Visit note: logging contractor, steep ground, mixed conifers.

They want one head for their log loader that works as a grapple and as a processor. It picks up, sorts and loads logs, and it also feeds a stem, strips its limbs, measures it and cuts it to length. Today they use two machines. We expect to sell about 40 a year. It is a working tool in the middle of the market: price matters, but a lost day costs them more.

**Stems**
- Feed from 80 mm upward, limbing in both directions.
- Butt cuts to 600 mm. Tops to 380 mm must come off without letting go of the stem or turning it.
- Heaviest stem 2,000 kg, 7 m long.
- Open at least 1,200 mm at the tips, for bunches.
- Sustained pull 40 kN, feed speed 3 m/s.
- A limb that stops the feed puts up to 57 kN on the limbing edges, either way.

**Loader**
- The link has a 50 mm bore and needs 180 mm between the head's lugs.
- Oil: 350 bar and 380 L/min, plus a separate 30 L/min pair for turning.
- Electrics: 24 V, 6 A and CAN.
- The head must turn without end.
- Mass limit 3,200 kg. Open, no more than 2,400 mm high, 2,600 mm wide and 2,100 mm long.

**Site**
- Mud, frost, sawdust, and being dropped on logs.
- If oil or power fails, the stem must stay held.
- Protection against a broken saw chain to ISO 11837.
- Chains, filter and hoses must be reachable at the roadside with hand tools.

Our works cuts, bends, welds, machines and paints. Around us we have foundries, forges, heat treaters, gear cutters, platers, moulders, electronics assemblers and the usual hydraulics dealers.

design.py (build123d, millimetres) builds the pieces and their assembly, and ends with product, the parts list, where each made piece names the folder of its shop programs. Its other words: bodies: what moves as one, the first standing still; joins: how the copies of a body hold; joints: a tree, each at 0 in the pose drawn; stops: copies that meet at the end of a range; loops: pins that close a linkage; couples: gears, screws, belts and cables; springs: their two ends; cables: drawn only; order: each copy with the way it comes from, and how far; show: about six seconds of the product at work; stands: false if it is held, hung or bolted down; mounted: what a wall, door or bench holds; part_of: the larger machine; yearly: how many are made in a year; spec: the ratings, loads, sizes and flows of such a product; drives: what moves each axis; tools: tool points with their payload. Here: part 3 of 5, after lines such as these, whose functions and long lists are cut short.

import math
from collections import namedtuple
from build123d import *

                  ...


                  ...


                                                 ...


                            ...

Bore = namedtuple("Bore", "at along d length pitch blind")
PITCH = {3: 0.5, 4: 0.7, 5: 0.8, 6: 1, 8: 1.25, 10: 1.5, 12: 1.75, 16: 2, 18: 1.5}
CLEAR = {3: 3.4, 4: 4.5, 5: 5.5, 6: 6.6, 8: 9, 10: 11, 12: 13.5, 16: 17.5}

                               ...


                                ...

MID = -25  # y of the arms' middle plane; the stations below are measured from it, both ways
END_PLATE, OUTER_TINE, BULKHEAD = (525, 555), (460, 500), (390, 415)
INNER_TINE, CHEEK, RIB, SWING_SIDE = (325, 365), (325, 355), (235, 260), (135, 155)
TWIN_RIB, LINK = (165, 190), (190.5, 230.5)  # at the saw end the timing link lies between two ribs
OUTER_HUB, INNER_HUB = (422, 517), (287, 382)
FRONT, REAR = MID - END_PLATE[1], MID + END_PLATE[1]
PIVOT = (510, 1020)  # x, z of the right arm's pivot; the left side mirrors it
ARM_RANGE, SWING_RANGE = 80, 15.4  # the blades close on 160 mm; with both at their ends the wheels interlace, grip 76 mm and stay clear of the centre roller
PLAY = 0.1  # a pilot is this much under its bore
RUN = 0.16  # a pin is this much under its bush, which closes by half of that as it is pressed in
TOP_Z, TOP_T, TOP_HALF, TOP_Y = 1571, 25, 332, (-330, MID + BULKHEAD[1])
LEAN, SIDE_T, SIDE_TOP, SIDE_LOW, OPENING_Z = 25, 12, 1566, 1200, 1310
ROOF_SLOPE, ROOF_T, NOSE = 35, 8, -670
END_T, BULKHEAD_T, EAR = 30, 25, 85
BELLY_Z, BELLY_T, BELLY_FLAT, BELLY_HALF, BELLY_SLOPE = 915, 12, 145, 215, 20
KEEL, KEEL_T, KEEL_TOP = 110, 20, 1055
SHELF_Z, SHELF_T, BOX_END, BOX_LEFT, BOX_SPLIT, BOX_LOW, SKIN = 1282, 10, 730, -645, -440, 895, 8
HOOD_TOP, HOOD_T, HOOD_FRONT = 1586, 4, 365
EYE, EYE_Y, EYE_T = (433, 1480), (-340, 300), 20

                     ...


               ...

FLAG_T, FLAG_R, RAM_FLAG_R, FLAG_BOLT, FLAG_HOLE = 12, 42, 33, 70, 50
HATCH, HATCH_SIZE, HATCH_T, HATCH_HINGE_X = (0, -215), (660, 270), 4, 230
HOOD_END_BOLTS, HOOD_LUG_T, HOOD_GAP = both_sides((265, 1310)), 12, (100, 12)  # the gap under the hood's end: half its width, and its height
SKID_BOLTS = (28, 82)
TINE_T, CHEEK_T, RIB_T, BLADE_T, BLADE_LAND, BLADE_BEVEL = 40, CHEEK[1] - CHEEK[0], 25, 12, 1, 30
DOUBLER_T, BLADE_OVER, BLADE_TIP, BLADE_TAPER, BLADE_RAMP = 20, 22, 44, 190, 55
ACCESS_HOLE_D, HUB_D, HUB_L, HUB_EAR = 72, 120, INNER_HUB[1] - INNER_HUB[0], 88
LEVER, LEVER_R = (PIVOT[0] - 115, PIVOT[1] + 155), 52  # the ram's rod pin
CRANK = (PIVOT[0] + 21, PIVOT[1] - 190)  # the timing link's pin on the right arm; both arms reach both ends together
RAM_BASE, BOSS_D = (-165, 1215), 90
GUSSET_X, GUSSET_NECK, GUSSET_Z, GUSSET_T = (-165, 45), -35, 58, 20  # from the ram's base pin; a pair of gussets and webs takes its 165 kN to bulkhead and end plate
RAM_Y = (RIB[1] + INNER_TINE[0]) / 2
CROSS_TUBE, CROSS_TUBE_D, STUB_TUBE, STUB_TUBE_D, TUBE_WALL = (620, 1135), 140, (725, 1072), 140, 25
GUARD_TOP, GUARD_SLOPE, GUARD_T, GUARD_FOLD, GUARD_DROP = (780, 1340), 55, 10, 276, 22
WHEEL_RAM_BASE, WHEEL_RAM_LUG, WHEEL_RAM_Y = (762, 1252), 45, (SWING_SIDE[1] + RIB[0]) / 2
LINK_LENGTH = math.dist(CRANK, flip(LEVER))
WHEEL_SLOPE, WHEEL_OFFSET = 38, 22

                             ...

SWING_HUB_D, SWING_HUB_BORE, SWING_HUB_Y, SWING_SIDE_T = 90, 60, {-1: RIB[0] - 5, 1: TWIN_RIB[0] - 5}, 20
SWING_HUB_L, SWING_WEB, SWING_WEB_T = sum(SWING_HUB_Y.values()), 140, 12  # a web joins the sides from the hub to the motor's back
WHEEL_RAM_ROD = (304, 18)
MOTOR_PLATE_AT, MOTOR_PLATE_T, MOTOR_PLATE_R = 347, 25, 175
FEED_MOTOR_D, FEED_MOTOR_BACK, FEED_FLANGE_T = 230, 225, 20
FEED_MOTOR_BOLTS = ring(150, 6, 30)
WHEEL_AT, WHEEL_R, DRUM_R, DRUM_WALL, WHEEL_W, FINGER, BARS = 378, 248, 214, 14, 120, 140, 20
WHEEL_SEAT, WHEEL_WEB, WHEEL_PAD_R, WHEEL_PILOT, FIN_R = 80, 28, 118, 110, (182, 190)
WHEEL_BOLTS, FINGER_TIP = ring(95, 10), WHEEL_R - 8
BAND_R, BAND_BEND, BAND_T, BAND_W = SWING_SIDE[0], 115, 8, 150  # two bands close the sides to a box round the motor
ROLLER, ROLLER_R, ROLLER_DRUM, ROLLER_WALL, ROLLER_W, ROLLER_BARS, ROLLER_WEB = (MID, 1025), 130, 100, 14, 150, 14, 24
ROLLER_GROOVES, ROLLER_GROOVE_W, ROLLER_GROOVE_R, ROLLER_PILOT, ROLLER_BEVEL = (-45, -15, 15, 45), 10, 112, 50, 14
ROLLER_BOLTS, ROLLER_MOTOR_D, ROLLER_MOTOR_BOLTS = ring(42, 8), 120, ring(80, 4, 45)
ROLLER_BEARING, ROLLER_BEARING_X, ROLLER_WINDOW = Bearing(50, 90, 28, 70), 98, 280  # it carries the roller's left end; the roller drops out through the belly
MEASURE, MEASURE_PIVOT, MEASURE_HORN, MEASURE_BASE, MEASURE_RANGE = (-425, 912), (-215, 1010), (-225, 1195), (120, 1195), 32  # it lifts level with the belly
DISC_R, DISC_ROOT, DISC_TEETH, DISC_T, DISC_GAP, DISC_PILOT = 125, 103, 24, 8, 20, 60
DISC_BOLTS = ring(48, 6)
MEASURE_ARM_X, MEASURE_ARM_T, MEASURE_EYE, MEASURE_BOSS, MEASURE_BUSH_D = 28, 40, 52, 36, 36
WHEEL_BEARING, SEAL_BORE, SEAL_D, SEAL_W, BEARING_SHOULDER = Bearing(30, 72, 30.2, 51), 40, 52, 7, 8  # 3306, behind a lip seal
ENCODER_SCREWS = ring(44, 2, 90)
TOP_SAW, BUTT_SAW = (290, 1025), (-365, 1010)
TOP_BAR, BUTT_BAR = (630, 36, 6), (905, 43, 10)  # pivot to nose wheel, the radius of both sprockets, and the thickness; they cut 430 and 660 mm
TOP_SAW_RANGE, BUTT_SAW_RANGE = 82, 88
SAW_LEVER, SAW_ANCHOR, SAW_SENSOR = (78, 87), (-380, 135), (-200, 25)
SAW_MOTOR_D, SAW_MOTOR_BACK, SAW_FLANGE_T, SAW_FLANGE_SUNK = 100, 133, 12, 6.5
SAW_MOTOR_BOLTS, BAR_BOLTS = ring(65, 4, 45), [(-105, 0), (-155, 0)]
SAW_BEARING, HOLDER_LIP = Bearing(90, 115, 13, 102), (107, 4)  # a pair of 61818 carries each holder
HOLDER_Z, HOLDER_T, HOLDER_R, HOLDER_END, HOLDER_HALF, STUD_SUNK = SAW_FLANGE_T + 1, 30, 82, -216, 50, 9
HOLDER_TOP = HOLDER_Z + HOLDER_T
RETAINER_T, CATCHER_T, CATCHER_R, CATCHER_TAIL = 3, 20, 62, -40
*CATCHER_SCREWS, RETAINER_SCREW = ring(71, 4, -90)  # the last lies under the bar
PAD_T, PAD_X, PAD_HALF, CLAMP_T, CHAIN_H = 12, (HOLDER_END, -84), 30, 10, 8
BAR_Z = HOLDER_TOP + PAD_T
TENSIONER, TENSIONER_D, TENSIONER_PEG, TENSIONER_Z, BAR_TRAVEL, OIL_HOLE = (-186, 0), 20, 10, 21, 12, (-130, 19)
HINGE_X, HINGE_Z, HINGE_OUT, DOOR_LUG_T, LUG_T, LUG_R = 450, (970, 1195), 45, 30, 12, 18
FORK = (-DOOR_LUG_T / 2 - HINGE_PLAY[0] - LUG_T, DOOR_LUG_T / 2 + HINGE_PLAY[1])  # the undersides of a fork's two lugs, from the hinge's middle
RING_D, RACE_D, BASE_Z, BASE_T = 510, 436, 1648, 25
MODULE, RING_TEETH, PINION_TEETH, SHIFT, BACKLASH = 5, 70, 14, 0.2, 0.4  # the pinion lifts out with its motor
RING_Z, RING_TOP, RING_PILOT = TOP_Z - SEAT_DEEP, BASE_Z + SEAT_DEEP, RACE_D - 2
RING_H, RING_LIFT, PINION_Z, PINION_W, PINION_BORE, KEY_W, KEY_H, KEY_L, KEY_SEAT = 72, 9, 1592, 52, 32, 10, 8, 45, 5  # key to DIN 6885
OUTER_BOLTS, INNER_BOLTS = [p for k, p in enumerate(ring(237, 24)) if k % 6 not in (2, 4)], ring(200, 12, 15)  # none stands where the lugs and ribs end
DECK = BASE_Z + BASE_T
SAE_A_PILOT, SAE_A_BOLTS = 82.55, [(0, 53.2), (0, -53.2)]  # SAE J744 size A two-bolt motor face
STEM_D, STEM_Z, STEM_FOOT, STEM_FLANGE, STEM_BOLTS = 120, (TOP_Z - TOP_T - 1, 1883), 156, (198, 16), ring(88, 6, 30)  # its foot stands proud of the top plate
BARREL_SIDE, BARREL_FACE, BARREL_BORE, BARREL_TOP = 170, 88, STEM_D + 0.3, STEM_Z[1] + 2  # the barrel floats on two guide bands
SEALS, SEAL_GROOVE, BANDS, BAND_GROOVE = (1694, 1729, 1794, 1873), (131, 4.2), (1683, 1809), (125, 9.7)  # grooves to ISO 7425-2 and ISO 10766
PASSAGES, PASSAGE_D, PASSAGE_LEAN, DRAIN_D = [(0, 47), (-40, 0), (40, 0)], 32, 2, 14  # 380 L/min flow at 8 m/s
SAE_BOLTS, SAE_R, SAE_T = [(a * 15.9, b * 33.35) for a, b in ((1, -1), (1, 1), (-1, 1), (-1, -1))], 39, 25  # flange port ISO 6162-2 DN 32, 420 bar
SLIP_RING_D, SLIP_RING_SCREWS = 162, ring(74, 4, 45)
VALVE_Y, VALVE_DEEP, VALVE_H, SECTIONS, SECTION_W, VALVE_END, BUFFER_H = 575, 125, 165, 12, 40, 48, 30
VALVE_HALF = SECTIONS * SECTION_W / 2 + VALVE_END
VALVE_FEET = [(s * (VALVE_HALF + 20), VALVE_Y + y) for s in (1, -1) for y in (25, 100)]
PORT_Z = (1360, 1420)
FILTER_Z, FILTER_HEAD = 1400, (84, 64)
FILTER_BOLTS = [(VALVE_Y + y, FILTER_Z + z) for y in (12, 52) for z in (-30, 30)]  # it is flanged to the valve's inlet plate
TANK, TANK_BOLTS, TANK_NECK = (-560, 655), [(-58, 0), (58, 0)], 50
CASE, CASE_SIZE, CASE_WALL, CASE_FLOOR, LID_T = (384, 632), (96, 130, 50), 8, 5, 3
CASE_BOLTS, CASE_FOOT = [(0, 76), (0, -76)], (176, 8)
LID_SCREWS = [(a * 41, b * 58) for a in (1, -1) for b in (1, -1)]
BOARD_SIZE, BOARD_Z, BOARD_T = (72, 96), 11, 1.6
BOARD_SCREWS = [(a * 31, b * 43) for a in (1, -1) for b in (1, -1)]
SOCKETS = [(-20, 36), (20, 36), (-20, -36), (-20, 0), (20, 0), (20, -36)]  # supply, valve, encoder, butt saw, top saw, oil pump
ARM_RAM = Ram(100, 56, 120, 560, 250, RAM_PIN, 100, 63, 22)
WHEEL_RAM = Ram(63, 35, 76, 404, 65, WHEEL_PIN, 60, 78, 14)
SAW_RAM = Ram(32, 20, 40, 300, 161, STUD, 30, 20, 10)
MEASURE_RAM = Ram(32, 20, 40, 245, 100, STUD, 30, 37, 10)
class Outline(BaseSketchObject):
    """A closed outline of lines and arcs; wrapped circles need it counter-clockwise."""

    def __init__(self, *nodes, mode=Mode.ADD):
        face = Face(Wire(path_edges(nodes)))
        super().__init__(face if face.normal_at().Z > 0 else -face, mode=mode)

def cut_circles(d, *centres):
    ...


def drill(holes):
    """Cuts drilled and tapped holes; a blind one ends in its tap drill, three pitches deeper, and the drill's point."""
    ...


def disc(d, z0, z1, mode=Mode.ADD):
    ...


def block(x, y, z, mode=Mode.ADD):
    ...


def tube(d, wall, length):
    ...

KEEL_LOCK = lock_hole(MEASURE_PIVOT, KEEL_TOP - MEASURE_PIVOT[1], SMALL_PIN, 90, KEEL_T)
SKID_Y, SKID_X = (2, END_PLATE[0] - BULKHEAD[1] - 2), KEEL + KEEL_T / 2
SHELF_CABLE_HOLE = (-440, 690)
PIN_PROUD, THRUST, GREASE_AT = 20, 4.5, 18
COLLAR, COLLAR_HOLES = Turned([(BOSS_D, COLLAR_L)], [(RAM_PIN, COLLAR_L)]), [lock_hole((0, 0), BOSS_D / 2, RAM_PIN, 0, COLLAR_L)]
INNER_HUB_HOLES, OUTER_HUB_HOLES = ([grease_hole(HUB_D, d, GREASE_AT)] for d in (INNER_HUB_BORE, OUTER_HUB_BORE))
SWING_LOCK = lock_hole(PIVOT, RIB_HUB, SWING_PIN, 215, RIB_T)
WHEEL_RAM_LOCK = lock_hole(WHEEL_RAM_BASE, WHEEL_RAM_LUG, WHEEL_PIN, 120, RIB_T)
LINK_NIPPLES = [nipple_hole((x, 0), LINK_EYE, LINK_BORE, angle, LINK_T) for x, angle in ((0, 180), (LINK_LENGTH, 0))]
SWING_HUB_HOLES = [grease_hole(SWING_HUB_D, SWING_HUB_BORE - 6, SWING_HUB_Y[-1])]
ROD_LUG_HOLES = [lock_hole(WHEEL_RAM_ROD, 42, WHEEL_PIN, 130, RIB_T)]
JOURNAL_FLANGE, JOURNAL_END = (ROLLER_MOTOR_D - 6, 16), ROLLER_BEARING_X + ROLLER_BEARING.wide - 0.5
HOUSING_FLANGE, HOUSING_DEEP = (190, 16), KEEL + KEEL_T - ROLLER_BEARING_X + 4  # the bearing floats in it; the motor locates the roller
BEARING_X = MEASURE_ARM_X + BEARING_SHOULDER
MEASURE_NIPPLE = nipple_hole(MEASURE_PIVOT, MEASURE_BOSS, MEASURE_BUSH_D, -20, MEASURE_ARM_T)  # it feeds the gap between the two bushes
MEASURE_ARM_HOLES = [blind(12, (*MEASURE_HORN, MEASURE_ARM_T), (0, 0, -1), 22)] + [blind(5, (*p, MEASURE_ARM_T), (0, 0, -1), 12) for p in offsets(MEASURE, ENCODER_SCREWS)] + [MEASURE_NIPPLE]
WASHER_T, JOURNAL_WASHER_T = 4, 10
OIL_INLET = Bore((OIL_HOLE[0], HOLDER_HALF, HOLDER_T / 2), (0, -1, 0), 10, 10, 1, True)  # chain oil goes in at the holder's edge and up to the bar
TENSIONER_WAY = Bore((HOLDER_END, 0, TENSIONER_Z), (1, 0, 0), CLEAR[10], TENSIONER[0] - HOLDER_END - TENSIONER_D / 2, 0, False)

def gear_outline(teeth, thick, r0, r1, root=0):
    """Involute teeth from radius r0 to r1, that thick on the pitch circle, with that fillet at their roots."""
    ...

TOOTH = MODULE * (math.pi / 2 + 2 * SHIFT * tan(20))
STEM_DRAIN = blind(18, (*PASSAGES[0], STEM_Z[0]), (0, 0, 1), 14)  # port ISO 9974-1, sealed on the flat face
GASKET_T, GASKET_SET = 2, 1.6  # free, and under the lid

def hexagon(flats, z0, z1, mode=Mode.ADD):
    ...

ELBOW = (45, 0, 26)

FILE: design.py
def make_elbow():  # ISO 8434-1, M18 x 1.5 stud
    with BuildPart() as piece:
        disc(18, -12, 0)
        hexagon(24, 0, 8)
        disc(18, 8, ELBOW[2] + 10)
        with Locations(Plane((0, 0, ELBOW[2]), z_dir=(1, 0, 0))):
            disc(16, 0, ELBOW[0] - 16)
        add(Solid.extrude(Face(Wire.make_polygon([(ELBOW[0] - 16, y, ELBOW[2] + z) for y, z in ring(12.7, 6)])), (16, 0, 0)))
    return piece.part


UNION_L = 30


def make_hose_union():  # ISO 8434-1, M18 x 1.5
    with BuildPart() as piece:
        disc(18, -UNION_L, 22)
        hexagon(24, 0, 8)
    return piece.part


ADAPTER_H = 20


def make_port_adapter():  # ISO 9974-2, M18 x 1.5, with its sealing ring in the shoulder
    with BuildPart() as piece:
        disc(18, -12, ADAPTER_H)
        hexagon(24, 0, 8)
        disc(12, -12, ADAPTER_H, Mode.SUBTRACT)
    return piece.part


OIL_NIPPLE_H = 18


def make_oil_nipple():  # M10 x 1, for a 6 mm hose
    with BuildPart() as piece:
        disc(10, -8, OIL_NIPPLE_H)
        hexagon(14, 0, 6)
        disc(4, -8, OIL_NIPPLE_H, Mode.SUBTRACT)
    return piece.part


FLANGE_NECK, FLANGE_REACH = 46, 55


def make_hose_flange(elbow):  # ISO 6162-2, DN 32, with an O-ring in its face
    lugs = [around(p, 14) for p in SAE_BOLTS]
    with BuildPart() as piece:
        with BuildSketch():
            Outline(lugs[0], around((0, 0), SAE_R), *lugs[1:3], around((0, 0), SAE_R), lugs[3])
        extrude(amount=SAE_T)
        for d, mode in ((FLANGE_NECK, Mode.ADD), (PASSAGE_D, Mode.SUBTRACT)):
            if elbow:
                with BuildLine(Plane.XZ) as way:
                    FilletPolyline((0, 0), (0, FLANGE_REACH), (FLANGE_REACH, FLANGE_REACH), radius=FLANGE_REACH - SAE_T - 2)
                with BuildSketch():
                    Circle(d / 2)
                sweep(path=way.line, mode=mode)
            else:
                disc(d, 0, FLANGE_REACH, mode)
        drill(drilled(CLEAR[12], SAE_BOLTS, SAE_T))
    return piece.part


def ram_stations(ram):
    """Along a cylinder from its base pin: barrel start, bore start, bore end, barrel end."""
    neck = ram.eye / 2 + 10
    return neck, neck + ram.bore / 5, neck + ram.bore / 5 + ram.stroke + ram.bore / 2, min(ram.closed - neck - 5, neck + ram.stroke + 2.6 * ram.bore)


def ram_ports(ram):
    _, start, end, _ = ram_stations(ram)
    return [(x, ram.tube / 2 + ram.port, 0) for x in (start + ram.port, end - ram.port)]


def ram_eye(ram, way):
    with BuildPart() as piece:
        Cylinder(ram.eye / 2, ram.wide)
        with Locations((way * (ram.eye / 4 + 5.5), 0)):
            Box(ram.eye / 2 + 11, ram.rod, min(ram.wide, ram.rod))
        Cylinder(ram.pin / 2 + 0.03, ram.wide, mode=Mode.SUBTRACT)
    return piece.part


def make_ram_barrel(ram):
    """Base pin along z at the origin, rod toward +x, ports toward +y."""
    back, start, end, front = ram_stations(ram)
    with BuildPart() as piece:
        with BuildSketch():
            Outline((back, 0), (back, ram.tube / 2, 4), (front, ram.tube / 2, 2), (front, 0))
        revolve(axis=Axis.X)
        for x, y, _ in ram_ports(ram):
            with Locations(Plane((x, 0, 0), z_dir=(0, 1, 0))):
                disc(1.6 * ram.port, 0, y)
        with BuildSketch():
            Outline((start, 0), (start, ram.bore / 2), (end, ram.bore / 2), (end, ram.rod / 2 + 0.05), (front, ram.rod / 2 + 0.05), (front, 0))
        revolve(axis=Axis.X, mode=Mode.SUBTRACT)
        add(ram_eye(ram, 1))
    return piece.part


def make_ram_rod(ram):
    """Rod pin along z at the origin, piston toward -x."""
    tail = ram_stations(ram)[1] - ram.closed
    with BuildPart() as piece:
        with BuildSketch():
            Outline((tail, 0), (tail, ram.bore / 2 - 0.05), (tail + ram.bore / 2, ram.bore / 2 - 0.05), (tail + ram.bore / 2, ram.rod / 2), (-ram.eye / 2 - 5, ram.rod / 2), (-ram.eye / 2 - 5, 0))
        revolve(axis=Axis.X)
        add(ram_eye(ram, -1))
    return piece.part


def rotor_core(steps, gap=0, mode=Mode.ADD):
    """A motor's shaft and cylinder block as (diameter, from, to), or with a gap the room that they turn in."""
    for d, z0, z1 in steps:
        disc(d + 2 * gap, z0 - gap, z1 + gap, mode)


FEED_FACE = WHEEL_AT + WHEEL_SEAT - MOTOR_PLATE_AT - MOTOR_PLATE_T  # the wheel's seat, from the motor's flange
FEED_CORE = [(170, -150, -60), (100, -60, FEED_FACE - 26)]
FEED_PORTS = [(x, 58, -FEED_MOTOR_BACK) for x in (-35, 35)]
DRAIN_PORT = Bore((0, 8 - FEED_MOTOR_D / 2, 28 - FEED_MOTOR_BACK), (0, 1, 0), 18, 14, PITCH[18], False)
FEED_SHAFT_HOLES = [blind(16, (*p, FEED_FACE), (0, 0, -1), 19)._replace(blind=False, length=26) for p in WHEEL_BOLTS]


def make_feed_motor():
    with BuildPart() as piece:
        disc(FEED_MOTOR_D - PLAY, -FEED_MOTOR_BACK, 0)
        chamfer(piece.edges().sort_by(Axis.Z)[0], 12)
        block((-120, 120), (-130, DRAIN_PORT.at[1]), (-FEED_MOTOR_BACK, 45 - FEED_MOTOR_BACK), Mode.SUBTRACT)
        disc(2 * MOTOR_PLATE_R - 10, 0, FEED_FLANGE_T)
        disc(190, FEED_FLANGE_T, FEED_FACE - 27)
        rotor_core(FEED_CORE, 0.05, Mode.SUBTRACT)
        drill([*drilled(CLEAR[16], FEED_MOTOR_BOLTS, FEED_FLANGE_T), DRAIN_PORT])
    return piece.part


def make_feed_motor_shaft():
    with BuildPart() as piece:
        rotor_core(FEED_CORE)
        disc(230, FEED_FACE - 26, FEED_FACE)
        disc(WHEEL_PILOT - PLAY, FEED_FACE, FEED_FACE + 16)
        drill(FEED_SHAFT_HOLES)
    return piece.part


ROLLER_FACE = KEEL + KEEL_T - ROLLER_WEB / 2
ROLLER_CORE = [(90, -50, 10), (50, 10, ROLLER_FACE - 22)]
ROLLER_PORTS = [(x, 65, -45) for x in (-25, 25, 0)]  # the last drains its case
ROLLER_SHAFT_HOLES = [Bore((*p, ROLLER_FACE), (0, 0, -1), 16, 22, PITCH[16], False) for p in ROLLER_BOLTS]


def make_roller_motor():
    with BuildPart() as piece:
        disc(ROLLER_MOTOR_D - PLAY, -70, ROLLER_FACE - 23)
        with BuildSketch():
            RectangleRounded(150, 150, 15)
        extrude(amount=-16)
        block((-42, 42), (0, ROLLER_PORTS[0][1]), (-68, -16))
        rotor_core(ROLLER_CORE, 0.05, Mode.SUBTRACT)
        drill([h._replace(length=16) for h in drilled(CLEAR[16], ROLLER_MOTOR_BOLTS, 0)])
    return piece.part


def make_roller_motor_shaft():
    with BuildPart() as piece:
        rotor_core(ROLLER_CORE)
        disc(ROLLER_MOTOR_D - 6, ROLLER_FACE - 22, ROLLER_FACE)
        disc(ROLLER_PILOT - PLAY, ROLLER_FACE, ROLLER_FACE + 12)
        drill(ROLLER_SHAFT_HOLES)
    return piece.part


SHAFT_END = PINION_Z + 0.5 - DECK
ROTATOR_CORE = [(70, 70, 140), (40, PINION_Z + PINION_W - DECK, 70)]
ROTATOR_PORTS = [(0, y, 190) for y in (-22, 22)]
ROTATOR_SHAFT_HOLES = [blind(10, (0, 0, SHAFT_END), (0, 0, 1), 20)]


def make_rotator_motor():
    with BuildPart() as piece:
        disc(SAE_A_PILOT - PLAY, -8, 0)
        with BuildSketch():
            Outline(around(SAE_A_BOLTS[1], 14), around((0, 0), 48), around(SAE_A_BOLTS[0], 14), around((-0.01, 0), 48))
        extrude(amount=16)
        disc(80, 16, 60)
        disc(98, 60, 190)
        for p in SAE_A_BOLTS:  # room for the bolts' key
            with Locations(p):
                disc(22, 16, 190, Mode.SUBTRACT)
        rotor_core(ROTATOR_CORE, 0.05, Mode.SUBTRACT)
        drill(drilled(CLEAR[12], SAE_A_BOLTS, 16))
    return piece.part


def make_rotator_motor_shaft():
    with BuildPart() as piece:
        rotor_core(ROTATOR_CORE)
        disc(PINION_BORE - 0.03, SHAFT_END, ROTATOR_CORE[1][1])
        block((PINION_BORE / 2 - KEY_SEAT, 20), (-KEY_W / 2, KEY_W / 2), (SHAFT_END + 5, SHAFT_END + 5 + KEY_L), Mode.SUBTRACT)
        drill(ROTATOR_SHAFT_HOLES)
    return piece.part


def make_key():
    with BuildPart() as piece:
        block((0, KEY_H), (-KEY_W / 2, KEY_W / 2), (0, KEY_L))
    return piece.part


RACE = [(RING_PILOT / 2, 29), (RACE_D / 2 + 7, 37), (RACE_D / 2 + 7, 43), (RING_PILOT / 2, 51)]
OUTER_RING_HOLES = [blind(16, (*p, RING_TOP - RING_Z), (0, 0, -1), 32) for p in OUTER_BOLTS]
COUNTERBORE = 20


def make_inner_ring():
    pitch = MODULE * RING_TEETH / 2
    with BuildPart() as piece:
        with BuildSketch(Plane.XZ):
            Outline((pitch + 9, 0), (RING_PILOT / 2, 0), *RACE, (RING_PILOT / 2, RING_H), (pitch - 9, RING_H), (pitch - 9, 25), (pitch + 9, 25))
        revolve(axis=Axis.Z)
        with BuildSketch():
            add(gear_outline(RING_TEETH, TOOTH + BACKLASH / 2, pitch + MODULE * (SHIFT - 0.8), pitch + MODULE * (SHIFT + 1.25)))
        extrude(amount=RING_H, mode=Mode.SUBTRACT)
        drill(drilled(CLEAR[16], INNER_BOLTS, RING_H))
        with Locations(*INNER_BOLTS):
            disc(26, RING_H - COUNTERBORE, RING_H, Mode.SUBTRACT)
    return piece.part


def make_outer_ring():
    with BuildPart() as piece:
        with BuildSketch(Plane.XZ):
            Outline((RING_PILOT / 2 + 0.1, RING_LIFT), (RING_D / 2, RING_LIFT), (RING_D / 2, RING_TOP - RING_Z), (RING_PILOT / 2 + 0.1, RING_TOP - RING_Z), *((r + 0.1, z) for r, z in reversed(RACE)))
        revolve(axis=Axis.Z)
        drill(OUTER_RING_HOLES)
    return piece.part


def make_ring(bore, outer, wide): return tube(outer, (outer - bore) / 2, wide)  # seals, shims and the rings of bearings


BAND_SLIT = 4


def make_guide_band():  # a length of strip off the roll, curled into its groove
    with BuildPart() as piece:
        add(make_ring(STEM_D + 0.04, BAND_GROOVE[0], BAND_GROOVE[1] - 0.2))
        with Locations((STEM_D / 2, 0)):
            Box(10, BAND_SLIT, 2 * BAND_GROOVE[1], mode=Mode.SUBTRACT)
    return piece.part


SLIP_CORE = [(36, 12, 40), (26, STEM_Z[1] - BARREL_TOP, 12), (16, -20, STEM_Z[1] - BARREL_TOP)]


def make_slip_ring():
    with BuildPart() as piece:
        disc(SLIP_RING_D, 0, 6)
        disc(56, 6, 52)
        with Locations(Plane((0, 0, 32), z_dir=(0, 1, 0))):
            disc(16, 0, 44)  # its M12 socket is the head's connector
        rotor_core(SLIP_CORE, 0.05, Mode.SUBTRACT)
        drill(drilled(CLEAR[6], SLIP_RING_SCREWS, 6))
    return piece.part


def make_slip_ring_rotor():
    with BuildPart() as piece:
        rotor_core(SLIP_CORE)
    return piece.part

BEARING_Z, CLIP_Z, CLIP_GROOVE, SAW_NOSE = HOLDER_Z + HOLDER_LIP[1], HOLDER_TOP, 86.5, BAR_Z - 2
SAW_CORE = [(64, -100, -30), (30, -30, SAW_NOSE + 0.5)]
SAW_PORTS = [(x, SAW_MOTOR_D / 2 - 12, z) for x, z in ((-16, -85), (16, -85), (0, -118))]  # the last drains its case


def make_saw_motor():
    with BuildPart() as piece:
        disc(SAW_MOTOR_D, -SAW_MOTOR_BACK, 0)
        block((-50, 50), (SAW_PORTS[0][1], 60), (-SAW_MOTOR_BACK, -55), Mode.SUBTRACT)  # port face
        with Locations(*(Plane(p, z_dir=(0, -1, 0)) for p in SAW_PORTS)):
            disc(14, 0, 4, Mode.SUBTRACT)
        disc(156, 0, SAW_FLANGE_T)
        disc(SAW_BEARING.bore + 7, SAW_FLANGE_T, BEARING_Z)
        disc(SAW_BEARING.bore, BEARING_Z, CLIP_Z - 0.05)
        disc(CLIP_GROOVE, CLIP_Z - 0.05, CLIP_Z + 3.1)  # groove for a DIN 471 circlip
        disc(SAW_BEARING.bore, CLIP_Z + 3.1, SAW_NOSE)
        rotor_core(SAW_CORE, 0.05, Mode.SUBTRACT)
        drill(drilled(CLEAR[10], SAW_MOTOR_BOLTS, SAW_FLANGE_T))
        with Locations(*SAW_MOTOR_BOLTS):
            disc(18, SAW_FLANGE_T - SAW_FLANGE_SUNK, SAW_FLANGE_T, Mode.SUBTRACT)
    return piece.part


def make_saw_shaft(bar):
    with BuildPart() as piece:
        rotor_core(SAW_CORE)
        disc(2 * bar[1], SAW_NOSE + 0.5, BAR_Z + bar[2] + 2)  # rim sprocket
        hexagon(30, BAR_Z + bar[2] + 2, BAR_Z + bar[2] + 12)
    return piece.part


def make_circlip():
    with BuildPart() as piece:
        disc(SAW_BEARING.race - 1, 0, 3)
        disc(CLIP_GROOVE, 0, 3, Mode.SUBTRACT)
        block((40, 60), (-5, 5), (0, 3), Mode.SUBTRACT)
    return piece.part


def make_saw_bar(bar):
    length, r, thick = bar
    with BuildPart() as piece:
        with BuildSketch():
            Outline((-r - 12, 0.2 - r, 8), (-r - 12, r - 0.2, 8), around((-length, 0), r - 0.2))
            with Locations(*BAR_BOLTS):
                SlotCenterToCenter(BAR_TRAVEL, CLEAR[12], mode=Mode.SUBTRACT)
            cut_circles(TENSIONER_PEG + 0.2, TENSIONER)
        extrude(amount=thick)
        with Locations(OIL_HOLE):  # the oil hole leads into the chain's groove
            disc(6, 0, thick - 2, Mode.SUBTRACT)
            block((-2.5, 2.5), (0, r), (2, thick - 2), Mode.SUBTRACT)
        with Locations((-length, 0)):
            disc(2 * r + 2, 1.9, thick - 1.9, Mode.SUBTRACT)
            disc(20, 0, thick)
    return piece.part


def make_nose_wheel(bar):
    with BuildPart() as piece:
        disc(2 * bar[1], 2, bar[2] - 2)
        disc(20.1, 0, bar[2], Mode.SUBTRACT)
    return piece.part


def make_saw_chain(bar, pitch):
    length, r, thick = bar
    with BuildPart() as piece:
        with BuildSketch(Plane.XY.offset(-1)):
            with Locations((-length / 2, 0)):
                SlotCenterToCenter(length, 2 * r + 2 * CHAIN_H - 6)
                SlotCenterToCenter(length, 2 * r + 0.1, mode=Mode.SUBTRACT)
            for k in range(int(length / pitch / 4)):  # a cutter on every fourth link
                for s, x in ((1, -4 * pitch * k - 1.5 * pitch), (-1, 4 * pitch * k + 1.5 * pitch - length)):
                    Outline((x, s * (r + 4)), (x + s * pitch, s * (r + 4)), (x + s * pitch, s * (r + CHAIN_H)))
        extrude(amount=thick + 2)
    return piece.part


def make_home_sensor():
    with BuildPart() as piece:
        disc(18, -END_T - 20, HOLDER_Z - 3)
        disc(12, -END_T - 32, -END_T - 20)
    return piece.part


def make_thin_nut():
    with BuildPart() as piece:
        hexagon(24, 0, 4)
        disc(18, 0, 4, Mode.SUBTRACT)
    return piece.part


def make_inner_race(bearing): return make_ring(bearing.bore, bearing.race - 0.1, bearing.wide)
def make_outer_race(bearing): return make_ring(bearing.race, bearing.outer, bearing.wide)


MAGNET_H, ENCODER_PLUG = 8, 52


def make_encoder_magnet():  # an M10 screw with a diametral magnet in its head
    with BuildPart() as piece:
        hexagon(17, 0, MAGNET_H)
        disc(10, -20, 0)
        disc(8, MAGNET_H - 0.3, MAGNET_H, Mode.SUBTRACT)
    return piece.part


def make_encoder():
    spigot = BEARING_SHOULDER + WHEEL_BEARING.wide - MEASURE_ARM_T
    with BuildPart() as piece:
        disc(WHEEL_BEARING.outer - PLAY, spigot, 0)
        disc(100, 0, 6)
        disc(WHEEL_BEARING.outer, 6, 22)
        with Locations(Plane((0, 0, 14), z_dir=(1, 0, 0))):
            disc(14, 0, ENCODER_PLUG)
        disc(WHEEL_BEARING.race + 10, spigot, spigot + 4 + MAGNET_H + 1.5, Mode.SUBTRACT)  # its sensor lies 1.5 mm over the magnet
        drill(drilled(CLEAR[5], ENCODER_SCREWS, 6))
    return piece.part


def section_x(k): return (k + 0.5 - SECTIONS / 2) * SECTION_W


VALVE_Z, FITTING_L = SHELF_Z + BUFFER_H, 22
VALVE_HOLES = [blind(10, (-VALVE_HALF, *p), (1, 0, 0), 20) for p in FILTER_BOLTS]


def make_valve():
    with BuildPart() as piece:
        block((-VALVE_HALF, VALVE_HALF), (VALVE_Y, VALVE_Y + VALVE_DEEP), (VALVE_Z, VALVE_Z + VALVE_H))
        block((-VALVE_HALF - 38, VALVE_HALF + 38), (VALVE_Y + 5, VALVE_Y + VALVE_DEEP - 5), (VALVE_Z, VALVE_Z + 8))
        for k in range(SECTIONS):  # each section has its pilot module on top and two hose fittings
            block((section_x(k) - 18, section_x(k) + 18), (VALVE_Y + 20, VALVE_Y + 105), (VALVE_Z + VALVE_H, VALVE_Z + VALVE_H + 65))
            for z in PORT_Z:
                with Locations(Plane((section_x(k), VALVE_Y, z), z_dir=(0, -1, 0))):
                    disc(32, 0, FITTING_L)
        drill([h._replace(length=8) for h in drilled(CLEAR[10], VALVE_FEET, VALVE_Z + 8)] + VALVE_HOLES)
    return piece.part


def make_valve_mount():
    with BuildPart() as piece:
        disc(50, 0, BUFFER_H)
        disc(10, -SHELF_T, BUFFER_H + 22)
    return piece.part


FILTER_X = -VALVE_HALF - FILTER_HEAD[0] / 2


def make_filter():
    wide, deep = FILTER_HEAD
    with BuildPart() as piece:
        with Locations(Plane((FILTER_X, VALVE_Y, FILTER_Z), (1, 0, 0), (0, 1, 0))):
            block((-wide / 2, wide / 2), (-wide / 2, wide / 2), (0, deep))
            disc(wide - 6, deep, VALVE_DEEP + 15)  # the bowl
        drill([Bore((-VALVE_HALF, *p), (-1, 0, 0), CLEAR[10], wide, 0, False) for p in FILTER_BOLTS])
    return piece.part


TANK_H, TANK_OUTLETS = 170, [(85, y, -100) for y in (-30, 0, 30)]  # two oil lines and the pump's plug
TANK_HOLES = [blind(10, (*p, 0), (0, 0, -1), 18) for p in TANK_BOLTS]


def make_oil_tank():
    with BuildPart() as piece:
        with BuildSketch():
            RectangleRounded(150, 115, 15)
        extrude(amount=-TANK_H)
        disc(TANK_NECK, 0, SHELF_T + 22)
        for x, y, z in TANK_OUTLETS:
            with Locations(Plane((0, y, z), z_dir=(1, 0, 0))):
                disc(14, 0, x)
        drill(TANK_HOLES)
    return piece.part


def make_grommet():
    with BuildPart() as piece:
        disc(48, -3, SHELF_T + 3)
        disc(50, 0, SHELF_T, Mode.SUBTRACT)
        disc(40, 0, SHELF_T)
        disc(32, -3, SHELF_T + 3, Mode.SUBTRACT)
    return piece.part


def make_socket():  # M12 panel socket, M16 x 1.5 thread behind
    with BuildPart() as piece:
        hexagon(19, 0, 4)
        disc(16, -9, 0)
        disc(14, 4, 14)
    return piece.part


def make_socket_nut():
    with BuildPart() as piece:
        hexagon(19, 0, 3)
        disc(16, 0, 3, Mode.SUBTRACT)
    return piece.part


# ================================================================ places, joins and order of assembly
COPIES, BODIES, JOINS = {}, {"hanger": []}, []
X, Y, Z = Vector(1, 0, 0), Vector(0, 1, 0), Vector(0, 0, 1)
SIDES = {"right": 1, "left": -1}
def across(y0, y1, s=1): return Plane((0, max(s * y0, s * y1) * s, 0), X * s, Y * -s).location  # a plate drawn in x, z; s = -1 turns it over to the left
def station(span, end, s=1): return across(MID + end * span[0], MID + end * span[1], s)  # end: -1 toward the knife, 1 toward the butt saw
def along(x): return Plane((x, 0, 0), Y, X).location  # a plate drawn in y, z
def facing(x, y, z, end): return Plane((x, y, z), X * -end, Y * end).location  # z along the log, y up
def aimed(point, way, x=None): return Plane(origin=point, x_dir=x, z_dir=way).location
def at(place, *point): return (place * Pos(*point)).position
def out(place, distance): return place.z_axis.direction * distance
def on(place, points, z): return [place * Pos(*p, z) for p in points]
def under(place, points, z=0): return [place * Pos(*p, z) * Rot(180, 0, 0) for p in points]
def seat(place, hole, over=0): return place * aimed(Vector(hole.at) - Vector(hole.along) * over, -Vector(hole.along))  # a screw's head, over what it clamps
def point(xz, y, s=1): return Vector(s * xz[0], y, xz[1])
def to_left(v): return Vector(-v.X, v.Y, v.Z)
def left_of(plane, thick): return Plane(to_left(plane.origin + plane.z_dir * thick), to_left(plane.x_dir), -to_left(plane.z_dir)).location
def pair(plane, thick): return {1: plane.location, -1: left_of(plane, thick)}


class Bench:
    """One sub-assembly: what is put on it, from where, and how it is joined."""

    def __init__(self, name, body):
        self.name, self.body, self.steps = name, body, []

    def copy(self, piece, place, body=None):
        COPIES.setdefault(piece, []).append(place)
        BODIES.setdefault(body or self.body, []).append(name := f"{piece}-{len(COPIES[piece])}")
        return name

    def step(self, names, way):
        move = {} if way is None else {"in_place": way} if isinstance(way, str) else {"path": [list(v) for v in way]} if isinstance(way, list) else {"from": list(way.normalized()), "travel": round(way.length)}
        self.steps.append({"put": names, **move})

    def put(self, piece, place, way=None, body=None, **joins):
        self.step([name := self.copy(piece, place, body)], way)
        JOINS.extend([name, other, how] for how, others in joins.items() for other in ([others] if isinstance(others, str) else others))
        return name

    def unit(self, way, *parts):
        self.step(names := [self.copy(*part) for part in parts], way)
        return names

    def screws(self, piece, places, body=None, beyond=()):
        way = out(places[0], 10 + int(piece.rpartition("x")[2] if piece.startswith(("Bolt", "Cap", "Set", "Shoulder")) else 30))
        return self.unit([way, *beyond] if beyond else way, *((piece, p, body) for p in places))

    def lock(self, place, hole):
        place = seat(place, hole, 30.5 - RUN / 2 - hole.length)  # its tip bears on the groove's floor
        return self.put("Set screw M12x30", place, out(place, 40))

    def take(self, other, way):
        self.steps.append({"group": other.name, "steps": other.steps})
        self.step(["@" + other.name], way)


JOINTS, LOOPS, DRIVES, RAMS = [], [], [], {}
def hinge(name, base, where, axis, span=None, **more): JOINTS.append({"name": name, "type": "hinge", "on": base, "moves": name, "at": list(where), "axis": list(axis), **({"range": span} if span else {}), **more})
def drive(joint, by, rated, peak, speed): DRIVES.append({"joint": joint, "by": by, "rated": rated, "peak": peak, "speed": speed, "brake": True})  # no friction brake: its closed valve holds it


def fit_ram(bench, kind, ram, name, base_body, base, moved, rod, ports, way):
    """A cylinder between two pins: its two pieces, its hinge and slide, and the loop that it closes."""
    line = (rod - base).normalized()
    axis = line.cross(ports).normalized()
    RAMS[name] = place = Plane(base, line, axis).location
    spare = (rod - base).length - ram.closed
    hinge(name, base_body, base, axis, [-25, 25])  # it has no stop of its own and goes as far as its loop takes it
    JOINTS.append({"name": name + " rod", "type": "slide", "on": name, "moves": name + " rod", "at": list(rod), "axis": list(line), "range": [-spare, ram.stroke - spare]})
    LOOPS.append({"between": [name + " rod", moved], "at": list(rod), "axis": list(axis)})
    return bench.unit(way, (kind + " barrel", place, name), (kind + " rod", Plane(rod, line, axis).location, name + " rod"))


def flagged_pin(bench, piece, place, name, way=None, bolt_way=()):
    """Its welded flag keeps it in, and is the grip by which it is drawn."""
    pin = Bench(name, bench.body)
    pin.put("Pin flag" if piece == "Arm pin" else piece.replace("pin", "flag"), place, out(place, 50), weld=pin.put(piece, place))
    bench.take(pin, way or out(place, 330))
    bench.screws("Bolt M16x35" if piece == "Ram pin" else "Bolt M16x40", on(place, [(0, -FLAG_BOLT)], FLAG_T), beyond=bolt_way)


def fit_bearing(bench, name, place, way, outer_body, inner_body): return bench.unit(way, (name + " outer ring", place, outer_body), (name + " inner ring", place, inner_body))


# ---------------------------------------------------------------- frame weldment
head = Bench("head", "frame")
ENDS, KEEL_X = (-1, 1), {1: KEEL, -1: -KEEL - KEEL_T}
belly = head.put("Belly", across(MID, MID))
keels = [head.put("Keel wall", along(KEEL_X[s]), Z * 350, weld=belly) for s in (1, -1)]
bulkheads, end_plates, ties = {}, {}, {}
for e, name in zip(ENDS, ("Front", "Rear")):
    bulkheads[e] = head.put(name + " bulkhead", station(BULKHEAD, e), Y * e * 100, weld=[belly, *keels])
    head.put("Ram boss", aimed(point(RAM_BASE, MID + e * INNER_TINE[0], -e), Y * e), Z * 400, weld=bulkheads[e])
    LEVELS = [Plane(point(RAM_BASE, MID, -e) + Z * (z + GUSSET_T), X * -e, -Z).location for z in (GUSSET_Z, -GUSSET_Z - GUSSET_T)]
    gussets = [head.put("Ram gusset", place, Y * -e * 150, weld=bulkheads[e]) for place in LEVELS]
    head.put("Ram lug", station(RIB, e, -e), Z * 400, weld=gussets)
    webs = [head.put("Ram web", place, Y * e * 150, weld=bulkheads[e]) for place in LEVELS]
    TIE_Y = MID + min(e * BULKHEAD[1], e * END_PLATE[0])
    ties[e] = [head.put("Keel tie", along(KEEL_X[s]) * Pos(TIE_Y, BELLY_Z + BELLY_T), Y * e * 150, weld=bulkheads[e]) for s in (1, -1)]
    end_plates[e] = head.put(name + " plate", station(END_PLATE, e), Y * e * 100, weld=ties[e] + webs)
SIDE = pair(Plane((flank(SIDE_TOP), 0, SIDE_TOP), Y, (cos(LEAN), 0, sin(LEAN))), SIDE_T)
OUTSIDE = {1: SIDE[1] * Pos(0, 0, SIDE_T), -1: SIDE[-1] * Rot(0, 180, 0)}  # on the side's outer face; the left one's x runs toward -y
sides = {s: head.put("Side plate", SIDE[s], X * s * 300, weld=[*bulkheads.values(), *end_plates.values()]) for s in (1, -1)}
top_plate = head.put("Top plate", Pos(0, 0, TOP_Z - TOP_T), Z * 100, weld=[bulkheads[1], *sides.values()])
ROOF = Plane((0, TOP_Y[0], roof_z(TOP_Y[0])), X, (0, -sin(ROOF_SLOPE), cos(ROOF_SLOPE))).location
roof = head.put("Roof", ROOF, out(ROOF, 200), weld=[top_plate, *sides.values()])
SHELF = Pos(0, 0, SHELF_Z)
shelf = head.put("Shelf", Pos(0, 0, SHELF_Z - SHELF_T), Y * 250, weld=end_plates[1])
for s in (1, -1):
    head.put("Hood lug", facing(s * HOOD_END_BOLTS[0][0], BOX_END - HOOD_T, SHELF_Z, -1), Z * 100, weld=shelf)
    for y in EYE_Y:
        head.put("Lifting eye", across(y - EYE_T / 2, y + EYE_T / 2, s), X * s * 300, weld=sides[s])
    for z in HINGE_Z:
        for low in FORK:
            head.put("Hinge lug", Plane((s * HINGE_X, FRONT, z + low), -X, Z).location, Y * -150, weld=end_plates[-1])
HATCH_HINGES = [ROOF * aimed((s * HATCH_HINGE_X, HATCH[1] - HATCH_SIZE[1] / 2 - 7, ROOF_T + 8), X * s) for s in (1, -1)]  # their pins point apart, so the hatch can't slide off
for place in HATCH_HINGES:
    head.put("Hinge pin leaf", place, out(ROOF, 150), weld=roof)
leaves = [head.put("Hinge socket leaf", place, out(place, 40), "hatch") for place in HATCH_HINGES]
head.put("Hatch", ROOF * Pos(0, 0, ROOF_T), [ROOF.y_axis.direction * 15, out(ROOF, 200)], "hatch", weld=leaves)
SAWS = {"top": (-1, facing(TOP_SAW[0], FRONT, TOP_SAW[1], -1), TOP_BAR, TOP_SAW_RANGE, 90, 60000), "butt": (1, facing(BUTT_SAW[0], REAR, BUTT_SAW[1], 1), BUTT_BAR, BUTT_SAW_RANGE, 140, 51000)}
for e, place, *_ in SAWS.values():
    head.put("Saw stud", place * Pos(*SAW_ANCHOR), Y * e * 250, weld=end_plates[e])

# ---------------------------------------------------------------- in the keel
SKID = Pos(0, MID + BULKHEAD[1], BELLY_Z)
head.put("Skid plate", SKID, Z * -150)
head.screws("Bolt M12x30", under(SKID, [(s * SKID_X, y) for s in (1, -1) for y in SKID_BOLTS]))
for s in (1, -1):
    head.put("Skid strip", place := Pos(s * SKID_X, MID - END_PLATE[0], BELLY_Z), Z * -150)
    head.screws("Bolt M12x30", under(place, [(0, y) for y in SKID_BOLTS]))
ROLLER_AXIS, ROLLER_MOTOR = (Plane((x, *ROLLER), -Y, -X).location for x in (0, KEEL + KEEL_T))
head.put("Centre roller", ROLLER_AXIS, Z * -450, "centre roller")
hinge("centre roller", "frame", ROLLER_AXIS.position, X)
drive("centre roller", head.unit(X * 650, ("Roller motor", ROLLER_MOTOR), ("Roller motor shaft", ROLLER_MOTOR, "centre roller")), 1400, 1750, 2200)
head.screws("Cap screw M16x35", under(ROLLER_MOTOR, ROLLER_MOTOR_BOLTS, -16))
head.put("Roller journal", ROLLER_AXIS, X * -650, "centre roller")
head.screws("Cap screw M16x60", on(ROLLER_AXIS, ROLLER_BOLTS, ROLLER_WEB / 2 + JOURNAL_FLANGE[1]), "centre roller")
fit_bearing(head, "Roller bearing", ROLLER_AXIS * Pos(0, 0, ROLLER_BEARING_X), X * -550, "frame", "centre roller")
JOURNAL_WASHER = ROLLER_AXIS * Pos(0, 0, ROLLER_BEARING_X + ROLLER_BEARING.wide)
head.put("Journal washer", JOURNAL_WASHER, X * -550, "centre roller")
head.screws("Bolt M10x25", on(JOURNAL_WASHER, [(0, 0)], JOURNAL_WASHER_T), "centre roller")
ROLLER_HOUSING = ROLLER_AXIS * Pos(0, 0, KEEL + KEEL_T)
head.put("Bearing housing", ROLLER_HOUSING, X * -550)
head.screws("Cap screw M16x35", on(ROLLER_HOUSING, ROLLER_MOTOR_BOLTS, HOUSING_FLANGE[1]))

SPINDLE_AXIS, MEASURE_ARM = along(0) * Pos(*MEASURE), along(MEASURE_ARM_X)
spindle = Bench("measuring wheel", "measuring wheel")
spindle.put("Measuring spindle", SPINDLE_AXIS)
for s, z in ((-1, -DISC_GAP / 2 - DISC_T), (1, DISC_GAP / 2)):
    spindle.put("Measuring disc", SPINDLE_AXIS * Pos(0, 0, z), X * s * 80)
spindle.screws("Bolt M8x50", on(SPINDLE_AXIS, DISC_BOLTS, DISC_GAP / 2 + DISC_T))
spindle.screws("Lock nut M8", under(SPINDLE_AXIS, DISC_BOLTS, -DISC_GAP / 2 - DISC_T))
unit = Bench("measuring unit", "measuring arm")
measuring_arm = unit.put("Measuring arm", MEASURE_ARM)
for s, x in ((1, MEASURE_ARM_X), (-1, MEASURE_ARM_X + MEASURE_ARM_T)):
    unit.put("Measuring bush", aimed((x, *MEASURE_PIVOT), X * s), X * -s * 40, press=measuring_arm)
unit.screws("Grease nipple", [seat(MEASURE_ARM, MEASURE_NIPPLE)])
unit.put("Shaft seal", SPINDLE_AXIS * Pos(0, 0, MEASURE_ARM_X), X * -40, press=measuring_arm)
fit_bearing(unit, "Wheel bearing", SPINDLE_AXIS * Pos(0, 0, BEARING_X), X * 60, "measuring arm", "measuring wheel")
unit.take(spindle, X * -80)
SPINDLE_WASHER = SPINDLE_AXIS * Pos(0, 0, BEARING_X + WHEEL_BEARING.wide)
unit.put("Spindle washer", SPINDLE_WASHER, X * 40, "measuring wheel")
unit.screws("Encoder magnet", on(SPINDLE_WASHER, [(0, 0)], WASHER_T), "measuring wheel")
ENCODER = MEASURE_ARM * Pos(*MEASURE, MEASURE_ARM_T)
unit.put("Length encoder", ENCODER, X * 50)
unit.screws("Cap screw M5x16", on(ENCODER, ENCODER_SCREWS, 6))
head.take(unit, [Y * -65, Z * -480])
head.put("Long spacer", aimed((0.5 - KEEL, *MEASURE_PIVOT), X), [Z * 150, X * -700])
head.put("Short spacer", aimed((KEEL - 0.5, *MEASURE_PIVOT), -X), [Z * 100, X * 600])
head.put("Measuring pin", aimed((KEEL + KEEL_T, *MEASURE_PIVOT), -X), X * 750)
head.lock(along(KEEL), KEEL_LOCK)
hinge("measuring arm", "frame", (MEASURE_ARM_X, *MEASURE_PIVOT), -X, [0, MEASURE_RANGE])
hinge("measuring wheel", "measuring arm", SPINDLE_AXIS.position, X)
MEASURE_RAM_X = (MEASURE_ARM_X + MEASURE_ARM_T + KEEL) / 2
drive("measuring arm", fit_ram(head, "Measuring ram", MEASURE_RAM, "measuring ram", "frame", Vector(MEASURE_RAM_X, *MEASURE_BASE), "measuring arm", Vector(MEASURE_RAM_X, *MEASURE_HORN), Z, [Z * 60, X * 600]), 400, 480, 90)
head.put("Shoulder screw 16x40", aimed((KEEL, *MEASURE_BASE), -X), [X * -80, Z * 80, X * -700])
head.put("Shoulder screw 16x40", seat(MEASURE_ARM, MEASURE_ARM_HOLES[0]), X * 80, "measuring arm")


# ---------------------------------------------------------------- arms
def swing_arm(side, s):
    """Weldment, bushes, feed motor, wheel and the cylinder that swings them."""
    bench = Bench(side + " swing arm", side + " swing")
    def flat(span, end): return station(span, end, s) * Pos(*PIVOT) * Rot(0, 0, -WHEEL_SLOPE)
    def on_axis(distance, x): return Plane(point(on_swing(distance, WHEEL_OFFSET), MID, s), x, (s * cos(WHEEL_SLOPE), 0, -sin(WHEEL_SLOPE))).location
    HUB = Plane(point(PIVOT, MID - SWING_HUB_Y[-1], s), (-s * cos(40), 0, -sin(40)), Y).location
    hub = bench.put("Swing hub", HUB)
    plates = [bench.put("Swing side", flat(SWING_SIDE, e), Y * e * 150, weld=hub) for e in ENDS]
    WEB = flat((0, 0), 1) * Rot(90, 0, 0) * Pos(0, 0, -SWING_WEB_T / 2)
    bench.put("Swing web", WEB, WEB.x_axis.direction * 350, weld=[hub, *plates])
    MOUNT = on_axis(MOTOR_PLATE_AT, -Y)
    mount = bench.put("Motor plate", MOUNT, out(MOUNT, 100), weld=plates)
    bench.put("Rod lug", flat(RIB, -1), Y * -100, weld=mount)
    for e in ENDS:
        BAND = on_axis(MOTOR_PLATE_AT - BAND_W, Y * e)
        bench.put("Motor band", BAND, BAND.y_axis.direction * 200, weld=[mount, *plates])
    for e in ENDS:
        bench.put("Swing bush", aimed(point(PIVOT, MID + e * SWING_HUB_Y[e], s), Y * -e), Y * e * 80, press=hub)
    bench.screws("Grease nipple", [seat(HUB, SWING_HUB_HOLES[0])])
    FEED_MOTORS[s] = MOTOR = on_axis(MOTOR_PLATE_AT + MOTOR_PLATE_T, Y * s)
    wheel, MESH = side + " feed wheel", Rot(0, 0, 180 / BARS * (s < 0))  # one wheel's fingers face the other's gaps
    drive(wheel, bench.unit(out(MOTOR, 280), ("Feed motor", MOTOR), ("Feed motor shaft", MOTOR * MESH, wheel)), 4200, 5200, 1200)
    bench.screws("Bolt M16x40", on(MOTOR, FEED_MOTOR_BOLTS, FEED_FLANGE_T))
    ELBOWS[s] = MOTOR * aimed(DRAIN_PORT.at, -Y, -Z)
    bench.screws("Elbow", [ELBOWS[s]])
    WHEEL = on_axis(WHEEL_AT, Y * s) * MESH
    bench.put("Feed wheel", WHEEL, out(WHEEL, 200), wheel)
    bench.screws("Bolt M16x50", on(WHEEL, WHEEL_BOLTS, WHEEL_SEAT + WHEEL_WEB), wheel)
    rod = on_swing(*WHEEL_RAM_ROD)
    drive(side + " swing", fit_ram(bench, "Wheel ram", WHEEL_RAM, side + " wheel ram", side + " arm", point(WHEEL_RAM_BASE, MID - WHEEL_RAM_Y, s), side + " swing", point(rod, MID - WHEEL_RAM_Y, s), X * -s, Z * 300), 15000, 16800, 60)
    bench.put("Wheel ram pin", aimed(point(rod, MID - RIB[1], s), Y), Y * -150)
    bench.lock(flat(RIB, -1), ROD_LUG_HOLES[0])
    hinge(side + " swing", side + " arm", point(PIVOT, MID, s), Y * s, [0, SWING_RANGE])
    hinge(wheel, side + " swing", WHEEL.position, out(WHEEL, s))
    return bench


def grapple_arm(side, s):
    """Cross tube, ribs, tines with their blades and hubs, guard; then the swing arm goes in."""
    bench = Bench(side + " arm", side + " arm")
    hinge(side + " arm", "frame", point(PIVOT, MID, s), Y * s, [0, ARM_RANGE])
    cross = bench.put("Cross tube", aimed(point(CROSS_TUBE, MID - INNER_TINE[0], s), Y))
    ribs = [bench.put(name, station(span, e, s), Y * e * 200, weld=cross) for name, span, e in (("Knife-end rib", RIB, -1), *((side.title() + " saw-end rib", span, 1) for span in (TWIN_RIB, RIB)))]
    hubs, carriers = [], []
    def add_hub(kind, span, e, plate):
        place = Plane(point(PIVOT, MID + e * span[0], s), (-s * cos(30), 0, -sin(30)), Y * e).location
        hubs.append((kind, bench.put(kind + " hub", place, Y * e * 150, weld=plate), place))
    for e, end in zip(ENDS, ("front", "rear")):
        tine = bench.put("Inner tine" if s > 0 else "Cheek", station(INNER_TINE if s > 0 else CHEEK, e, s), Y * e * 100, weld=cross)
        carriers.append(tine)
        add_hub("Inner", INNER_HUB, e, tine)
        if s < 0:
            stub = bench.put("Stub tube", aimed(point(STUB_TUBE, MID + e * CHEEK[1], s), Y * e), Y * e * 100, weld=tine)
            tine = bench.put("Outer tine", station(OUTER_TINE, e, s), Y * e * 100, weld=stub)
            add_hub("Outer", OUTER_HUB, e, tine)
        kind, (inboard, _) = ("Inner", INNER_TINE) if s > 0 else ("Outer", OUTER_TINE)
        backing = bench.put(kind + " doubler", station((inboard - DOUBLER_T, inboard), e, s), Y * -e * 60, weld=tine)
        bench.put(f"{kind} {end} blade", station([inboard + TINE_T / 2] * 2, e, s), Vector(-s * 400, 0, -100), weld=[tine, backing])
    bench.put("Pin collar", COLLARS[s], [Y * 3, X * -s * 300], weld=ribs[2] if s > 0 else carriers[1])
    normal = Vector(s * sin(GUARD_SLOPE), 0, cos(GUARD_SLOPE))
    lug = bench.put("Wheel ram lug", station(SWING_SIDE, -1, s), Z * 200, weld=cross)
    bench.put(side.title() + " guard", Plane(point(GUARD_TOP, MID, s), Y, Y.cross(normal)).location, normal * 200, weld=[*ribs, lug, carriers[1]])
    for kind, hub, place in hubs:
        bench.put(kind + " bush", place * Pos(0, 0, HUB_L) * Rot(180, 0, 0), out(place, 260), press=hub)
        bench.screws("Grease nipple", [seat(place, INNER_HUB_HOLES[0])])
    for _, _, place in hubs:
        bench.put("Pivot shim", place * Pos(0, 0, HUB_L + THRUST), X * -s * 200)
    bench.take(swing_arm(side, s), Vector(s * 450, 0, -1300))
    bench.put("Swing pin", aimed(point(PIVOT, MID - RIB[1], s), Y), Y * -850)
    bench.lock(station(RIB, -1, s), SWING_LOCK)
    bench.put("Wheel ram pin", aimed(point(WHEEL_RAM_BASE, MID - RIB[1], s), Y), [Y * 140, Vector(-s * 400, 0, 200)])
    bench.lock(station(RIB, -1, s), WHEEL_RAM_LOCK)
    return bench


FEED_MOTORS, ELBOWS = {}, {}
COLLARS = {1: aimed(point(CRANK, MID + RIB[1]), Y, -X), -1: aimed(point(LEVER, MID + CHEEK[1], -1), Y, (-cos(15), 0, sin(15)))}
for side, s in reversed(SIDES.items()):  # the left arm's cylinder lies at the saw end, the right arm's at the knife end
    y = MID - s * RAM_Y
    drive(side + " arm", fit_ram(head, "Arm ram", ARM_RAM, side + " ram", "frame", point(RAM_BASE, y, s), side + " arm", point(LEVER, y, s), Z, [X * s * 50, Vector(s * 70, 0, -60), X * s * 850]), 21600, 24000, 55)
    flagged_pin(head, "Ram pin", aimed(point(RAM_BASE, MID - s * RIB[0], s), Y * s, Z), side + " ram pin", [Y * s * 140, X * -s * 150, Z * -900])
    head.take(grapple_arm(side, s), X * s * 900)
    for e in ENDS:
        flagged_pin(head, "Arm pin", facing(s * PIVOT[0], MID + e * END_PLATE[1], PIVOT[1], e), f"{side} pin {e + 2}")
    if s < 0:
        link = Bench("timing link", "timing link")
        LINK_PLACE = Plane(point(LEVER, MID + LINK[1], -1), point(CRANK, 0) - point(LEVER, 0, -1), -Y).location
        link_bar = link.put("Timing link", LINK_PLACE)
        for x, hole in zip((0, LINK_LENGTH), LINK_NIPPLES):
            link.put("Link bush", LINK_PLACE * Pos(x, 0, 0) * Rot(0, 0, 180 * (not x)), Y * 60, press=link_bar)
            link.screws("Grease nipple", [seat(LINK_PLACE, hole)])
        head.take(link, [Vector(20, 0, -38), Vector(30, 0, -16), Vector(20, 0, -4), Vector(1250, 0, -80)])
        hinge("timing link", "left arm", LINK_PLACE.position, Y, [-120, 120])  # it has no stop of its own and goes as far as the arms take it
        LOOPS.append({"between": ["timing link", "right arm"], "at": list(point(CRANK, MID + LINK[1])), "axis": list(Y)})
    head.body = side + " arm"
    head.put("Crank pin" if s > 0 else "Timing pin", aimed(point(CRANK if s > 0 else LEVER, MID + TWIN_RIB[0], s), Y), Y * (-130 if s > 0 else -225))
    head.lock(COLLARS[s], COLLAR_HOLES[0])
    if s > 0:
        flagged_pin(head, "Ram pin", aimed(point(LEVER, MID - RIB[0]), Y, -Z), "rod pin", [Y * 140, X * -60, Z * -900], [Z * -50, X * -130, Z * -850])
    head.body = "frame"

# ---------------------------------------------------------------- saws
COUPLES = []
for name, (e, place, bar, span, torque, speed) in SAWS.items():
    saw, title, axis = name + " saw", name.title(), Y * e
    motor = head.unit(axis * 350, (title + " saw motor", place), (title + " saw shaft", place, saw + " motor"))
    head.screws("Low-head screw M10x25", on(place, SAW_MOTOR_BOLTS, SAW_FLANGE_T - SAW_FLANGE_SUNK))
    head.put("Home sensor", place * Pos(*SAW_SENSOR), axis * 250)
    head.put("Sensor nut", place * Pos(*SAW_SENSOR), axis * 250)
    holder, HOLDER = Bench(saw + " holder", saw), place * Pos(0, 0, HOLDER_Z)
    holder.put("Bar holder", HOLDER)
    for k in range(2):
        fit_bearing(holder, "Saw bearing", place * Pos(0, 0, BEARING_Z + k * SAW_BEARING.wide), axis * 50, saw, "frame")
    holder.put("Bearing retainer", place * Pos(0, 0, HOLDER_TOP), axis * 30)
    holder.screws("Bolt M6x16", on(place, [RETAINER_SCREW], HOLDER_TOP + RETAINER_T))
    holder.put("Chain catcher", place * Pos(0, 0, HOLDER_TOP + RETAINER_T), axis * 30)
    holder.screws("Cap screw M8x40", on(place, CATCHER_SCREWS, HOLDER_TOP + RETAINER_T + CATCHER_T))
    holder.put("Tension pin", HOLDER * Pos(*TENSIONER), axis * 50)
    holder.screws("Cap screw M10x40", [seat(HOLDER, TENSIONER_WAY)])
    holder.screws("Oil nipple", [seat(HOLDER, OIL_INLET)])
    head.take(holder, axis * 250)
    head.put("Circlip", place * Pos(0, 0, CLIP_Z), axis * 250, snap=motor[0])
    head.put("Bar pad", place * Pos(0, 0, HOLDER_TOP), axis * 250, saw)
    nose = head.unit(axis * 250, (title + " saw bar", place * Pos(0, 0, BAR_Z), saw), (title + " nose wheel", place * Pos(-bar[0], 0, BAR_Z), saw + " nose"))[1]
    chain = head.put(title + " saw chain", place * Pos(0, 0, BAR_Z), "wound", saw)
    head.put("Bar clamp", place * Pos(0, 0, BAR_Z + bar[2]), axis * 250, saw)
    head.screws("Bolt M12x50", on(place, BAR_BOLTS, BAR_Z + bar[2] + CLAMP_T), saw)
    eye = HOLDER_TOP + 0.5 + SAW_RAM.wide / 2
    drive(saw, fit_ram(head, "Saw ram", SAW_RAM, saw + " ram", "frame", at(place, *SAW_ANCHOR, eye), saw, at(place, *SAW_LEVER, eye), Z, axis * 250), 220, 290, 90)
    for spot, body in ((SAW_ANCHOR, "frame"), (SAW_LEVER, saw)):
        head.put("Shoulder screw 16x30", place * Pos(*spot, HOLDER_TOP - STUD_SUNK), axis * 60, body)
    hinge(saw, "frame", at(place, 0, 0, HOLDER_Z), axis, [0, span])
    hinge(saw + " motor", "frame", place.position, axis)
    hinge(saw + " nose", saw, at(place, -bar[0], 0, BAR_Z), axis)
    drive(saw + " motor", motor, round(0.8 * torque), torque, speed)
    COUPLES.append({"follows": saw + " nose", "drive": saw + " motor", "between": [nose, motor[1]], "belt": chain})

# ---------------------------------------------------------------- valve, filter, tank and control module
head.screws("Valve mount", on(SHELF, VALVE_FEET, 0))
head.put("Control valve", Location(), [Z * 30, Y * 250])
head.screws("Lock nut M10", on(SHELF, VALVE_FEET, BUFFER_H + 8))
head.put("Pressure filter", Location(), X * -300)
head.screws("Cap screw M10x100", [seat(Location(), hole, FILTER_HEAD[0]) for hole in VALVE_HOLES])
head.put("Grommet", SHELF * Pos(*SHELF_CABLE_HOLE, -SHELF_T), Z * 30)
TANK_PLACE = SHELF * Pos(*TANK, -SHELF_T)
head.put("Chain oil tank", TANK_PLACE, [Z * -40, X * -250])
head.screws("Bolt M10x25", on(SHELF * Pos(*TANK), TANK_BOLTS, 0))

MODULE_PLACE = SHELF * Pos(*CASE)
LID = MODULE_PLACE * Pos(0, 0, CASE_SIZE[2] + GASKET_SET)
lid = Bench("module lid", "frame")
lid.put("Module lid", LID)
lid.screws("Power socket", on(LID, SOCKETS[:2], LID_T))
lid.screws("Panel socket", on(LID, SOCKETS[2:], LID_T))
lid.screws("Socket nut", under(LID, SOCKETS))
module = Bench("control module", "frame")
module.put("Module case", MODULE_PLACE)
module.put("Control board", MODULE_PLACE * Pos(0, 0, BOARD_Z), Z * 50)
module.screws("Cap screw M3x6", on(MODULE_PLACE, BOARD_SCREWS, BOARD_Z + BOARD_T))
module.put("Module gasket", MODULE_PLACE * Pos(0, 0, CASE_SIZE[2]), Z * 30)
module.take(lid, Z * 40)
module.screws("Cap screw M4x12", on(LID, LID_SCREWS, LID_T))
head.take(module, Z * 300)
head.screws("Cap screw M8x16", on(MODULE_PLACE, CASE_BOLTS, CASE_FOOT[1]))

# ---------------------------------------------------------------- rotator
RING = Pos(0, 0, RING_Z)
ring_gear = head.unit(Z * 100, ("Inner ring", RING), ("Outer ring", RING, "hanger"))[0]
head.screws("Cap screw M16x70", on(RING, INNER_BOLTS, RING_H - COUNTERBORE))
stem = Bench("swivel stem", "frame")
stem.put("Swivel stem", Location())
stem.screws("Port adapter", [seat(Location(), STEM_DRAIN)])
head.take(stem, Z * 160)
head.screws("Cap screw M10x35", on(RING, STEM_BOLTS, STEM_FLANGE[1]))
